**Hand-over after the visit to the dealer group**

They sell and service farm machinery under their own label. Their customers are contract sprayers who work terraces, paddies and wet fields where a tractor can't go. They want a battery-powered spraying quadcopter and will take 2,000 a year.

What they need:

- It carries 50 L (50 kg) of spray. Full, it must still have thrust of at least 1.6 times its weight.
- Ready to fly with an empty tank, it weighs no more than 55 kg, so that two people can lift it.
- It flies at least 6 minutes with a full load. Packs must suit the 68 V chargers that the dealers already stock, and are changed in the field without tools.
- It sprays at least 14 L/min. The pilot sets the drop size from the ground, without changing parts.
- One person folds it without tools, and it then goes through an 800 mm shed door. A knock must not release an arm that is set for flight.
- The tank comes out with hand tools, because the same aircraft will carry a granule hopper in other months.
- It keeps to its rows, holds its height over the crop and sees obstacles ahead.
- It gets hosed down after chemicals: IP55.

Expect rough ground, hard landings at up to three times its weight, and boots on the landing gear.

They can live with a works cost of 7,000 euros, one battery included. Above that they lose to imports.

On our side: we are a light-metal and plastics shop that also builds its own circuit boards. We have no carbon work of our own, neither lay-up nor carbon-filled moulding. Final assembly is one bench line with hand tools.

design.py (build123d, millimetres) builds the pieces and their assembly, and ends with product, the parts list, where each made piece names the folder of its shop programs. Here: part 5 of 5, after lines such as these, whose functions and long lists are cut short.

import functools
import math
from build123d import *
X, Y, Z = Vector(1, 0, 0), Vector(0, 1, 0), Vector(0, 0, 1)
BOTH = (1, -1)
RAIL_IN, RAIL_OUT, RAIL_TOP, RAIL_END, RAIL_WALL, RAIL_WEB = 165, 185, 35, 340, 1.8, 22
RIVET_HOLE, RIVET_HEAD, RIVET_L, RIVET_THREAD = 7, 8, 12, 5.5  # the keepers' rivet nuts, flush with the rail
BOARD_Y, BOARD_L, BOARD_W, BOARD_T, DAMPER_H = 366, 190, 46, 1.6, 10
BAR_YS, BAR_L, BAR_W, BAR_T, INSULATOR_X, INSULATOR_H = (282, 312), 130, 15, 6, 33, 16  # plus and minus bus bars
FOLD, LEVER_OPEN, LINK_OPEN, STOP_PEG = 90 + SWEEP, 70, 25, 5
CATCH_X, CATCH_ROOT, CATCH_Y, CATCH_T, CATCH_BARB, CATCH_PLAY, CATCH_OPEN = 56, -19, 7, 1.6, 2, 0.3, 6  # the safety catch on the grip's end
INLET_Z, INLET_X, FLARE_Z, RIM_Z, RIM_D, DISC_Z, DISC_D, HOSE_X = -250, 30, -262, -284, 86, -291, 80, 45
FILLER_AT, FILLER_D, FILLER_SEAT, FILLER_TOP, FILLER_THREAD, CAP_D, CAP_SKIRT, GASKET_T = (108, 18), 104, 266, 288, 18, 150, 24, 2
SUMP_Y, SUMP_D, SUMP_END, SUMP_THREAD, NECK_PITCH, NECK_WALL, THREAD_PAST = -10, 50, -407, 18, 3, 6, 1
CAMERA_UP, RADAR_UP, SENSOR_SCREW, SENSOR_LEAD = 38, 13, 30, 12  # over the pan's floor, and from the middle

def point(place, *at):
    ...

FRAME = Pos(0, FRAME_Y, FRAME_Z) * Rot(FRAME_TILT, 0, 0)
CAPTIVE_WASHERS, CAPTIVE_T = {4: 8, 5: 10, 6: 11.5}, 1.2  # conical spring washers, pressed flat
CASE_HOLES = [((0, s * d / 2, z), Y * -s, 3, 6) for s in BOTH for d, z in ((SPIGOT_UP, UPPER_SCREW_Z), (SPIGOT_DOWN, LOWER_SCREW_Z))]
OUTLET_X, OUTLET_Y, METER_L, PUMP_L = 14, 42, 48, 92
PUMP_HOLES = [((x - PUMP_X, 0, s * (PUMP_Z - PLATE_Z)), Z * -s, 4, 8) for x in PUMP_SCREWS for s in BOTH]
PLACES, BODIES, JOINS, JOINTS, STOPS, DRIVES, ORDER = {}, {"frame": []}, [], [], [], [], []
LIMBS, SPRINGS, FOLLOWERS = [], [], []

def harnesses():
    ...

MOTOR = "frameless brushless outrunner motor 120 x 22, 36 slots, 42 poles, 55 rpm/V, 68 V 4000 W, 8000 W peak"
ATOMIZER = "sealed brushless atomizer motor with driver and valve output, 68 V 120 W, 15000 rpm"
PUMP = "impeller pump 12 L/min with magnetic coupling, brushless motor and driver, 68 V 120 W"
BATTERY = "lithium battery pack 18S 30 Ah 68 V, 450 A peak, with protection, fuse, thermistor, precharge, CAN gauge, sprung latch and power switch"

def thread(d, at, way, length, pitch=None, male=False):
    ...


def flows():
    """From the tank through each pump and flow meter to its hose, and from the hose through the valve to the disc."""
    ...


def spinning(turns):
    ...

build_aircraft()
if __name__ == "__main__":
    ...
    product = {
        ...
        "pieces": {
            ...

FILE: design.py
            "Front brace": {"folder": "front_brace", "material": "aluminium 6061-T6", "finish": "#1c1c1e anodised aluminium"},
            "Rear brace": {"folder": "rear_brace", "material": "aluminium 6061-T6", "finish": "#1c1c1e anodised aluminium"},
            "Tee half A": {"folder": "tee_half_a", "material": "PA6-GF30", "finish": "black plastic"},
            "Tee half B": {"folder": "tee_half_b", "material": "PA6-GF30", "finish": "black plastic"},
            "Motor saddle": {"folder": "motor_saddle", "material": "PA6-GF30", "finish": "black plastic"},
            "Saddle cup": {"folder": "saddle_cup", "material": "PA6-GF30", "finish": "black plastic"},
            "Controller housing": {"folder": "controller_housing", "material": "aluminium A380", "finish": "black paint"},
            "Lead boot": {"folder": "lead_boot", "material": "rubber EPDM", "finish": "black rubber"},
            "Controller seal": {"folder": "controller_seal", "material": "rubber EPDM", "finish": "black rubber"},
            "Lamp lens": {"folder": "lamp_lens", "material": "PC", "finish": "white plastic"},
            "Controller board": {"folder": "controller_board", "material": "FR4", "finish": "green"},
            "Flight board": {"folder": "flight_board", "material": "FR4", "finish": "green"},
            "Spray board": {"folder": "spray_board", "material": "FR4", "finish": "green"},
            "Motor base": {"folder": "motor_base", "material": "aluminium A380", "finish": "black paint"},
            "Rotor cap": {"folder": "rotor_cap", "material": "aluminium A380", "finish": "black paint"},
            "Motor shaft": {"folder": "motor_shaft", "material": "stainless steel 420", "finish": "stainless steel"},
            "Fan cover": {"folder": "fan_cover", "material": "aluminium 5052-H32", "finish": "#1c1c1e anodised aluminium"},
            "Blade hub": {"folder": "blade_hub", "material": "aluminium 6061-T6", "finish": "#1c1c1e anodised aluminium"},
            "Hub bar": {"folder": "hub_bar", "material": "aluminium 7075-T6", "finish": "#1c1c1e anodised aluminium"},
            "Blade CW": {"bought": "rotor blade, clockwise, moulded to drawing in PA6-CF30", "material": "PA6-CF30", "finish": "#45474d plastic", "grams": 237},
            "Blade CCW": {"bought": "rotor blade, counterclockwise, moulded to drawing in PA6-CF30", "material": "PA6-CF30", "finish": "#45474d plastic", "grams": 237},
            "Atomizer stalk": {"folder": "atomizer_stalk", "material": "PA6-GF30", "finish": "black plastic"},
            "Atomizer shroud": {"folder": "atomizer_shroud", "material": "PA6-GF30", "finish": "black plastic"},
            "Atomizer disc": {"folder": "atomizer_disc", "material": "acetal (POM)", "finish": "black plastic"},
            "Tank": {"folder": "tank", "material": "HDPE", "finish": "#d4d4d6 plastic"},
            "Filler lid": {"folder": "filler_lid", "material": "PP", "finish": "black plastic"},
            "Filler cap": {"folder": "filler_cap", "material": "PP", "finish": "black plastic", "threads": [thread(FILLER_D, (0, 0, -FILLER_THREAD), Z, 16, NECK_PITCH)]},
            "Filler gasket": {"folder": "filler_gasket", "material": "foam", "finish": "black rubber"},
            "Sump gasket": {"folder": "sump_gasket", "material": "rubber FKM", "finish": "black rubber"},
            "Sump manifold": {"folder": "sump_manifold", "material": "PP-GF30", "finish": "black plastic"},
            "Sump tail": {"folder": "sump_tail", "material": "PP-GF30", "finish": "black plastic"},
            "Union nut": {"folder": "union_nut", "material": "PP-GF30", "finish": "black plastic", "threads": [thread(SUMP_D, (0, 0, SUMP_THREAD), -Z, 16, NECK_PITCH)]},
            "Pump plate": {"folder": "pump_plate", "material": "aluminium 5052-H32", "finish": "#1c1c1e anodised aluminium"},
            "Nose cover": {"folder": "nose_cover", "material": "ASA", "finish": "#969ba0 plastic"},
            "Tail cover": {"folder": "tail_cover", "material": "ASA", "finish": "#969ba0 plastic"},
            "Chin": {"folder": "chin", "material": "ASA", "finish": "#969ba0 plastic"},
            "Radar bracket": {"folder": "radar_bracket", "material": "aluminium 5052-H32", "finish": "#1c1c1e anodised aluminium"},
            "Tail pan": {"folder": "tail_pan", "material": "ASA", "finish": "#969ba0 plastic"},

            "Front arm tube": {"bought": "carbon fibre tube 50 x 46 x 783, slotted and drilled", "material": "carbon fibre", "finish": "#3a3b3f plastic", "grams": 360},
            "Rear arm tube": {"bought": "carbon fibre tube 50 x 46 x 823, slotted and drilled", "material": "carbon fibre", "finish": "#3a3b3f plastic", "grams": 380},
            "Stator": {"bought": MOTOR, "material": "electrical steel", "finish": "copper", "grams": 1050},
            "Magnet ring": {"bought": MOTOR, "material": "steel", "finish": "black paint", "grams": 380},
            "Bearing outer ring": {"bought": "BEARING 6202"},
            "Bearing inner ring": {"bought": "BEARING 6202"},
            "Bearing spacer": {"bought": "ground spacer sleeve 15.2 x 19 x 13", "material": "stainless steel", "finish": "stainless steel", "grams": 10.4},
            "Preload washer": {"bought": "wave washer for bearing 6202, 28 x 34.4, 3 mm free, 80 N", "material": "stainless spring steel", "finish": "stainless steel", "grams": 1},
            "Short sleeve": {"bought": "spacer sleeve 5.3 x 7 x 20", "material": "stainless steel", "finish": "stainless steel", "grams": 2.6},
            "Long sleeve": {"bought": "spacer sleeve 5.3 x 7 x 70", "material": "stainless steel", "finish": "stainless steel", "grams": 9},
            "Dowel sleeve": {"bought": "dowel sleeve 6.2 x 8 x 23", "material": "stainless steel", "finish": "stainless steel", "grams": 3.6},
            "Motor sleeve": {"bought": "spacer sleeve 5.3 x 7 x 40", "material": "stainless steel", "finish": "stainless steel", "grams": 5.2},
            "Key pin": {"bought": "ISO2338 8x60", "material": "stainless steel", "finish": "stainless steel"},
            "Board post": {"bought": "self-adhesive board rest, 10 mm", "material": "PA6", "finish": "black plastic", "grams": 0.5},
            "Anvil pin": {"bought": "clevis pin ISO 2341 B 10 x 24, hardened stainless steel", "material": "stainless steel 420", "finish": "stainless steel", "grams": 22},
            "Disc springs": {"bought": "stack of 8 disc springs DIN 2093 A 20, nested in pairs, free length 10.6, zinc flake", "material": "spring steel", "finish": "blackened steel", "grams": 16},
            "Shim ring": {"bought": "shim ring 10 x 16 x 1, DIN 988", "material": "stainless steel", "finish": "stainless steel", "grams": 1},
            "Retaining pin": {"bought": "slotted spring pin ISO 8752 2 x 20, heavy duty", "material": "stainless steel", "finish": "stainless steel", "grams": 0.3},
            "Link stop pin": {"bought": "slotted spring pin ISO 8752 4 x 16, heavy duty", "material": "stainless steel", "finish": "stainless steel", "grams": 1},
            "Pin washer": {"bought": "ISO7089 M12", "material": "stainless steel", "finish": "stainless steel"},
            "Clamp washer": {"bought": "ISO7089 M5", "material": "stainless steel", "finish": "stainless steel"},
            "Radar washer": {"bought": "large washer M4, ISO 7093, A2", "material": "stainless steel", "finish": "stainless steel", "grams": 0.8},
            "Front bumper": {"bought": "rubber foot 38 x 25, screw hole M6, 36 kg", "material": "rubber", "finish": "black rubber", "grams": 27.15},
            "Front bumper washer": {"bought": "rubber foot 38 x 25, screw hole M6, 36 kg", "material": "zinc steel", "finish": "zinc steel", "grams": 1.05},
            "P-clip band": {"bought": "P-clip 13 mm, band 12 wide, rubber-lined steel, M5", "material": "zinc steel", "finish": "zinc steel", "grams": 6.1},
            "P-clip liner": {"bought": "P-clip 13 mm, band 12 wide, rubber-lined steel, M5", "material": "rubber", "finish": "black rubber", "grams": 1.4, "flexible": True},
            "Clip post": {"bought": "STANDOFF M5x15"},
            "Pump seal": {"bought": "ORING 17x2", "material": "rubber FKM", "finish": "black rubber"},
            "Shaft washer": {"bought": "large washer M6, ISO 7093, A2", "material": "stainless steel", "finish": "stainless steel", "grams": 3},
            "Blade washer": {"bought": "acetal washer 8.2 x 26 x 1", "material": "acetal (POM)", "finish": "black plastic", "grams": 0.7},
            "Wave washer": {"bought": "DIN137 M8"},
            "Blade bolt": {"bought": "shoulder screw 8 x 25, M6, ISO 7379, 12.9, zinc flake", "material": "alloy steel 12.9", "finish": "zinc steel", "grams": 17, "threads": [thread(6, (0, 0, -25), -Z, 11, male=True)]},
            "Latch pin": {"bought": "shoulder screw 6 x 30, M5, ISO 7379, 12.9, zinc flake", "material": "alloy steel 12.9", "finish": "zinc steel", "grams": 10.4, "threads": [thread(5, (0, 0, -30), -Z, 9.5, male=True)]},
            "Hinge bush": {"bought": "flanged composite bush 12 x 14 x 9, flange 20", "material": "mild steel strip with sintered bronze and PTFE lining", "finish": "tin-plated steel", "grams": 4},
            "Root bush": {"bought": "plain bronze bush 8 x 14 x 12, ISO 4379", "material": "bronze", "finish": "bronze", "grams": 11},
            "Thermal pad": {"bought": "two-part thermal gap filler, 6 W/mK, cured in place", "material": "silicone", "finish": "grey rubber", "grams": 5},
            "Atomizer motor": {"bought": ATOMIZER, "material": "aluminium", "finish": "aluminium", "grams": 130, "threads": [thread(d, at, way, depth) for at, way, d, depth in CASE_HOLES]},
            "Atomizer spindle": {"bought": ATOMIZER, "material": "stainless steel", "finish": "stainless steel", "grams": 60, "threads": [thread(3, (0, 0, DISC_Z + 3), Z, 7)]},
            "Spray valve": {"bought": "anti-drip solenoid valve 12 V 3 W, elbow, M10, for 10 mm hose, FKM seals", "material": "PP", "finish": "black plastic", "grams": 45, "threads": [thread(10, (INLET_X, 0, INLET_Z), -X, 9, male=True)]},
            "Pump": {"bought": PUMP, "material": "PP-GF30", "finish": "black plastic", "grams": 290, "threads": [thread(16, (OUTLET_X, OUTLET_Y, 0), -Y, 12, 1.5), *[thread(d, at, way, depth) for at, way, d, depth in PUMP_HOLES]]},
            "Impeller": {"bought": PUMP, "material": "PPS-GF40", "finish": "black plastic", "grams": 90},
            "Flow meter": {"bought": "electromagnetic flow meter 0.3 to 12 L/min, 12 V 0.5 W, M16 x 1.5 with face seal, push-in for 10 mm hose", "material": "PP", "finish": "black plastic", "grams": 60, "threads": [thread(16, (0, 0, 0), -Z, 10, 1.5, True)]},
            "Filler neck": {"bought": "spin-weld tank neck, 104 x 3", "material": "HDPE", "finish": "#d4d4d6 plastic", "grams": 50, "threads": [thread(FILLER_D, (0, 0, 0), -Z, 19, NECK_PITCH, True)]},
            "Outlet neck": {"bought": "spin-weld tank neck, 50 x 3", "material": "HDPE", "finish": "#d4d4d6 plastic", "grams": 20, "threads": [thread(SUMP_D, (0, 0, 0), -Z, 19, NECK_PITCH, True)]},
            "Filler strainer": {"bought": "tank strainer basket 92 x 80, 50 mesh", "material": "stainless steel 316", "finish": "stainless steel", "grams": 30},
            "Outlet screen": {"bought": "perforated screen disc 40", "material": "stainless steel 316", "finish": "stainless steel", "grams": 2.5},
            "Vent valve": {"bought": "snap-in duckbill vent valve for a 10 mm hole, 6 mm bore", "material": "rubber FKM", "finish": "black rubber", "grams": 1.5},
            "Battery": {"bought": BATTERY, "material": "PC-ABS V0", "finish": "#6f6c6a plastic", "grams": 13000},
            "Battery latch": {"bought": BATTERY, "material": "PA6-GF30", "finish": "#6f6c6a plastic", "grams": 16},
            "Battery socket": {"bought": "battery blade connector 2-pole 100 V 300 A, 500 A peak, with three data pins, insulated copper posts and flange gasket", "material": "PBT-GF30 V0", "finish": "black plastic", "grams": 210},
            "Post plug": {"bought": "rubber sealing plug for a 12 mm hole", "material": "rubber EPDM", "finish": "black rubber", "grams": 1.2},
            "Spray fuse": {"bought": "sealed bolt-on fuse holder M4 with lead and ceramic fuse 10 A, 125 V DC, 10 kA", "material": "PBT-GF30 V0", "finish": "black plastic", "grams": 12},
            "Flight fuse": {"bought": "sealed bolt-on fuse holder M4 with lead and ceramic fuse 4 A, 125 V DC, 10 kA", "material": "PBT-GF30 V0", "finish": "black plastic", "grams": 12},
            "Insulator": {"bought": "bus bar standoff insulator M4 x 16, 600 V", "material": "PBT-GF30 V0", "finish": "red plastic", "grams": 6, "threads": [thread(4, (0, 0, 0), Z, 7), thread(4, (0, 0, INSULATOR_H), -Z, 7)]},
            "Board damper": {"bought": "silicone buffer 8 x 10, M3 tapped at both ends", "material": "silicone", "finish": "black rubber", "grams": 1.5, "threads": [thread(3, (0, 0, 0), Z, 4), thread(3, (0, 0, DAMPER_H), -Z, 4)]},
            "Tie mount": {"bought": "self-adhesive cable tie mount 20 x 20", "material": "PA6", "finish": "black plastic", "grams": 1.2},
            "Hose grommet": {"bought": "rubber grommet for a 16 mm hole, 16 x 10, 3 mm panel", "material": "rubber", "finish": "black rubber", "grams": 1.5, "flexible": True},
            "Grommet": {"bought": "rubber grommet for a 25 mm hole, 25 x 19, 2 mm panel", "material": "rubber", "finish": "black rubber", "grams": 3, "flexible": True},
            "Trunk grommet": {"bought": "rubber grommet for a 32 mm hole, 32 x 25, 2 mm panel", "material": "rubber", "finish": "black rubber", "grams": 4.5, "flexible": True},
            "Lead grommet": {"bought": "rubber grommet for a 14 mm hole, 14 x 10, 2.5 mm panel", "material": "rubber", "finish": "black rubber", "grams": 1, "flexible": True},
            "RTK antenna": {"bought": "RTK GNSS antenna with receiver, CAN, 12 V 1 W, M12 x 1 stud, IP67", "material": "ASA", "finish": "#969ba0 plastic", "grams": 55, "threads": [thread(12, (0, 0, 0), -Z, 12, 1, True)]},
            "Camera": {"bought": "pilot camera with video link and two LED lamps, 12 V 5 W, IP67", "material": "PC", "finish": "black plastic", "grams": 90, "threads": [thread(4, (s * SENSOR_SCREW, 0, 0), Z, 8) for s in BOTH]},
            "Front radar": {"bought": "obstacle radar 77 GHz, CAN, 12 V 3 W, IP67", "material": "PC", "finish": "black plastic", "grams": 220, "threads": [thread(4, (s * SENSOR_SCREW, 0, 0), Z, 8) for s in BOTH]},
            "Terrain radar": {"bought": "terrain radar 24 GHz, CAN, 12 V 2 W, IP67", "material": "PC", "finish": "black plastic", "grams": 95, "threads": [thread(4, (s * SENSOR_SCREW, 0, 0), Z, 8) for s in BOTH]},
            "Saddle washer": {"bought": "saddle washer M4 for 20 mm tube", "material": "PA6", "finish": "black plastic", "grams": 0.5},
            "Level sensor": {"bought": "capacitive liquid level sensor in a spin-weld case, 12 V 0.1 W, open collector, M8 socket, IP67", "material": "HDPE", "finish": "black plastic", "grams": 14},
            "Aerial": {"bought": "self-adhesive dipole aerial 2.4 GHz with U.FL lead", "material": "FR4", "finish": "black plastic", "grams": 1.5},
            "Fold label": {"bought": "self-adhesive polyester label 36 x 12, printed with the folding order and laminated", "material": "PET", "finish": "white plastic", "grams": 0.2},
            "Standoff": {"bought": "hexagon standoff M4 x 70, male and female", "material": "aluminium", "finish": "aluminium", "grams": 8, "threads": [thread(4, (0, 0, 0), Z, 6, male=True), thread(4, (0, 0, -2 * RAIL_TOP), Z, 10)]},
            "Insert": {"bought": "INSERT M4x8"},
            "Clinch nut": {"bought": "CLINCH M4"},
            "Rivet nut": {"bought": "blind rivet nut M5, knurled, small countersunk head, sheet 0.5-3, A2", "material": "stainless steel", "finish": "stainless steel", "grams": 1.6, "threads": [thread(5, (0, 0, -RIVET_L), Z, RIVET_THREAD)]},
            "Keeper screw with locking patch": {"bought": "ISO4762 M5x16", "material": "stainless steel", "finish": "stainless steel"},
            "Antenna nut": {"bought": "ISO4035 M12x1"},
            "Tapping screw": {"bought": "TAPPING 4.2x13", "material": "stainless steel", "finish": "stainless steel"},
            "Board screw": {"bought": "TAPPING 2.9x9.5", "material": "stainless steel", "finish": "stainless steel"},
            "Terminal screw M4x12": {"bought": "button screw M4 x 12 with captive conical spring washer, A2", "material": "stainless steel", "finish": "stainless steel", "grams": 1.8, "threads": [thread(4, (0, 0, 0), -Z, 12 - CAPTIVE_T, male=True)]},
            "Terminal screw M5x10": {"bought": "button screw M5 x 10 with captive conical spring washer, A2", "material": "stainless steel", "finish": "stainless steel", "grams": 2.8, "threads": [thread(5, (0, 0, 0), -Z, 10 - CAPTIVE_T, male=True)]},
            "Terminal screw M6x10": {"bought": "button screw M6 x 10 with captive conical spring washer, A2", "material": "stainless steel", "finish": "stainless steel", "grams": 4, "threads": [thread(6, (0, 0, 0), -Z, 10 - CAPTIVE_T, male=True)]},
            "Button screw M3x5": {"bought": "ISO7380 M3x5", "material": "stainless steel", "finish": "stainless steel"},
            "Button screw M3x8": {"bought": "ISO7380 M3x8", "material": "stainless steel", "finish": "stainless steel"},
            "Button screw M4x8": {"bought": "ISO7380 M4x8", "material": "stainless steel", "finish": "stainless steel"},
            "Button screw M4x10": {"bought": "ISO7380 M4x10", "material": "stainless steel", "finish": "stainless steel"},
            "Button screw M4x12": {"bought": "ISO7380 M4x12", "material": "stainless steel", "finish": "stainless steel"},
            "Button screw M4x16": {"bought": "ISO7380 M4x16", "material": "stainless steel", "finish": "stainless steel"},
            "Button screw M4x25": {"bought": "ISO7380 M4x25", "material": "stainless steel", "finish": "stainless steel"},
            "Button screw M4x30": {"bought": "ISO7380 M4x30", "material": "stainless steel", "finish": "stainless steel"},
            "Button screw M5x8": {"bought": "ISO7380 M5x8", "material": "stainless steel", "finish": "stainless steel"},
            "Button screw M5x10": {"bought": "ISO7380 M5x10", "material": "stainless steel", "finish": "stainless steel"},
            "Button screw M5x16": {"bought": "ISO7380 M5x16", "material": "stainless steel", "finish": "stainless steel"},
            "Button screw M5x30": {"bought": "ISO7380 M5x30", "material": "stainless steel", "finish": "stainless steel"},
            "Button screw M6x12": {"bought": "ISO7380 M6x12", "material": "stainless steel", "finish": "stainless steel"},
            "Button screw M6x20": {"bought": "ISO7380 M6x20", "material": "stainless steel", "finish": "stainless steel"},
            "Screw M4x35": {"bought": "ISO4762 M4x35", "material": "stainless steel", "finish": "stainless steel"},
            "Screw M4x50": {"bought": "ISO4762 M4x50", "material": "stainless steel", "finish": "stainless steel"},
            "Screw M5x20": {"bought": "ISO4762 M5x20", "material": "stainless steel", "finish": "stainless steel"},
            "Screw M5x40": {"bought": "ISO4762 M5x40", "material": "stainless steel", "finish": "stainless steel"},
            "Screw M5x50": {"bought": "ISO4762 M5x50", "material": "stainless steel", "finish": "stainless steel"},
            "Screw M5x70": {"bought": "ISO4762 M5x70", "material": "stainless steel", "finish": "stainless steel"},
            "Screw M5x80": {"bought": "ISO4762 M5x80", "material": "stainless steel", "finish": "stainless steel"},
            "Screw M6x35": {"bought": "ISO4762 M6x35", "material": "stainless steel", "finish": "stainless steel"},
            "Screw M6x40": {"bought": "ISO4762 M6x40", "material": "stainless steel", "finish": "stainless steel"},
            "Nut M4": {"bought": "ISO10511 M4", "material": "stainless steel", "finish": "stainless steel"},
            "Nut M5": {"bought": "ISO7040 M5", "material": "stainless steel", "finish": "stainless steel"},
            "Nut M6": {"bought": "ISO7040 M6", "material": "stainless steel", "finish": "stainless steel"},
            "Nut M10": {"bought": "ISO7040 M10", "material": "stainless steel", "finish": "stainless steel"},
        },
        "bodies": BODIES, "joins": JOINS, "joints": JOINTS, "stops": STOPS, "drives": DRIVES, "order": ORDER,
        "limbs": LIMBS, "springs": SPRINGS, "followers": FOLLOWERS,
        "balances": True,
        "tools": [{"on": "Tank-1", "at": point(FRAME, 0, -55, 0), "payload_kg": 50}],
        "carries": [{"on": ["Tank-1"], "newtons": 490}],
        # Each rotor: its controller board, fed by two AWG8 leads, with its own 12 V converter, current limit and thermistor; it stops when the throttle signal fails.
        # The rotors' leads have no fuses of their own, since a quadcopter falls when it loses one rotor.
        # Flight board: fed through a 4 A fuse on the front plus bar. One converter feeds only its controller, sensors and radio; another, behind 1 A, camera and front radar.
        # It commands all four rotors; the rear ones' signals pass the spray board on bare tracks. It measures the voltage, and reads the pack's gauge over CAN.
        # Spray board: fed through a 10 A fuse on the rear plus bar. Behind 5 A on each side, a pump and an atomizer with their own drivers, 1.8 A each; each valve hangs on its atomizer's driver.
        # Its 12 V converter, behind 1 A, feeds flow meters, level sensor, antennas and terrain radar, each through a resettable fuse.
        # There is no stop button: the remote stops the motors, and the battery's switch cuts every drive.
        "harnesses": harnesses(),
        "show": [{"move": {"front left catch": CATCH_OPEN}, "seconds": 0.15}, {"move": {"front left lever": -LEVER_OPEN}, "seconds": 0.4}, {"move": {"front left link": -LINK_OPEN}, "seconds": 0.3},
                 {"move": {"front left": 20}, "seconds": 0.6}, {"move": {"front left": 0}, "seconds": 0.6},
                 {"move": {"front left link": 0}, "seconds": 0.3}, {"move": {"front left lever": 0}, "seconds": 0.4}, {"move": {"front left catch": 0}, "seconds": 0.15},
                 {"move": spinning(3), "seconds": 3.5, "steady": True}],
        # The rotor controllers are sealed, decks and a coat of silicone cover the bus bars, and the covers shed spray from the varnished boards; that coat and the grease in the boards' plugs aren't drawn. IP 55 is the target, missed until flight and spray board have their gasketed boxes
        "spec": {"grams": 45000, "volts": 68, "ip": 55, "flows": list(flows())},
    }
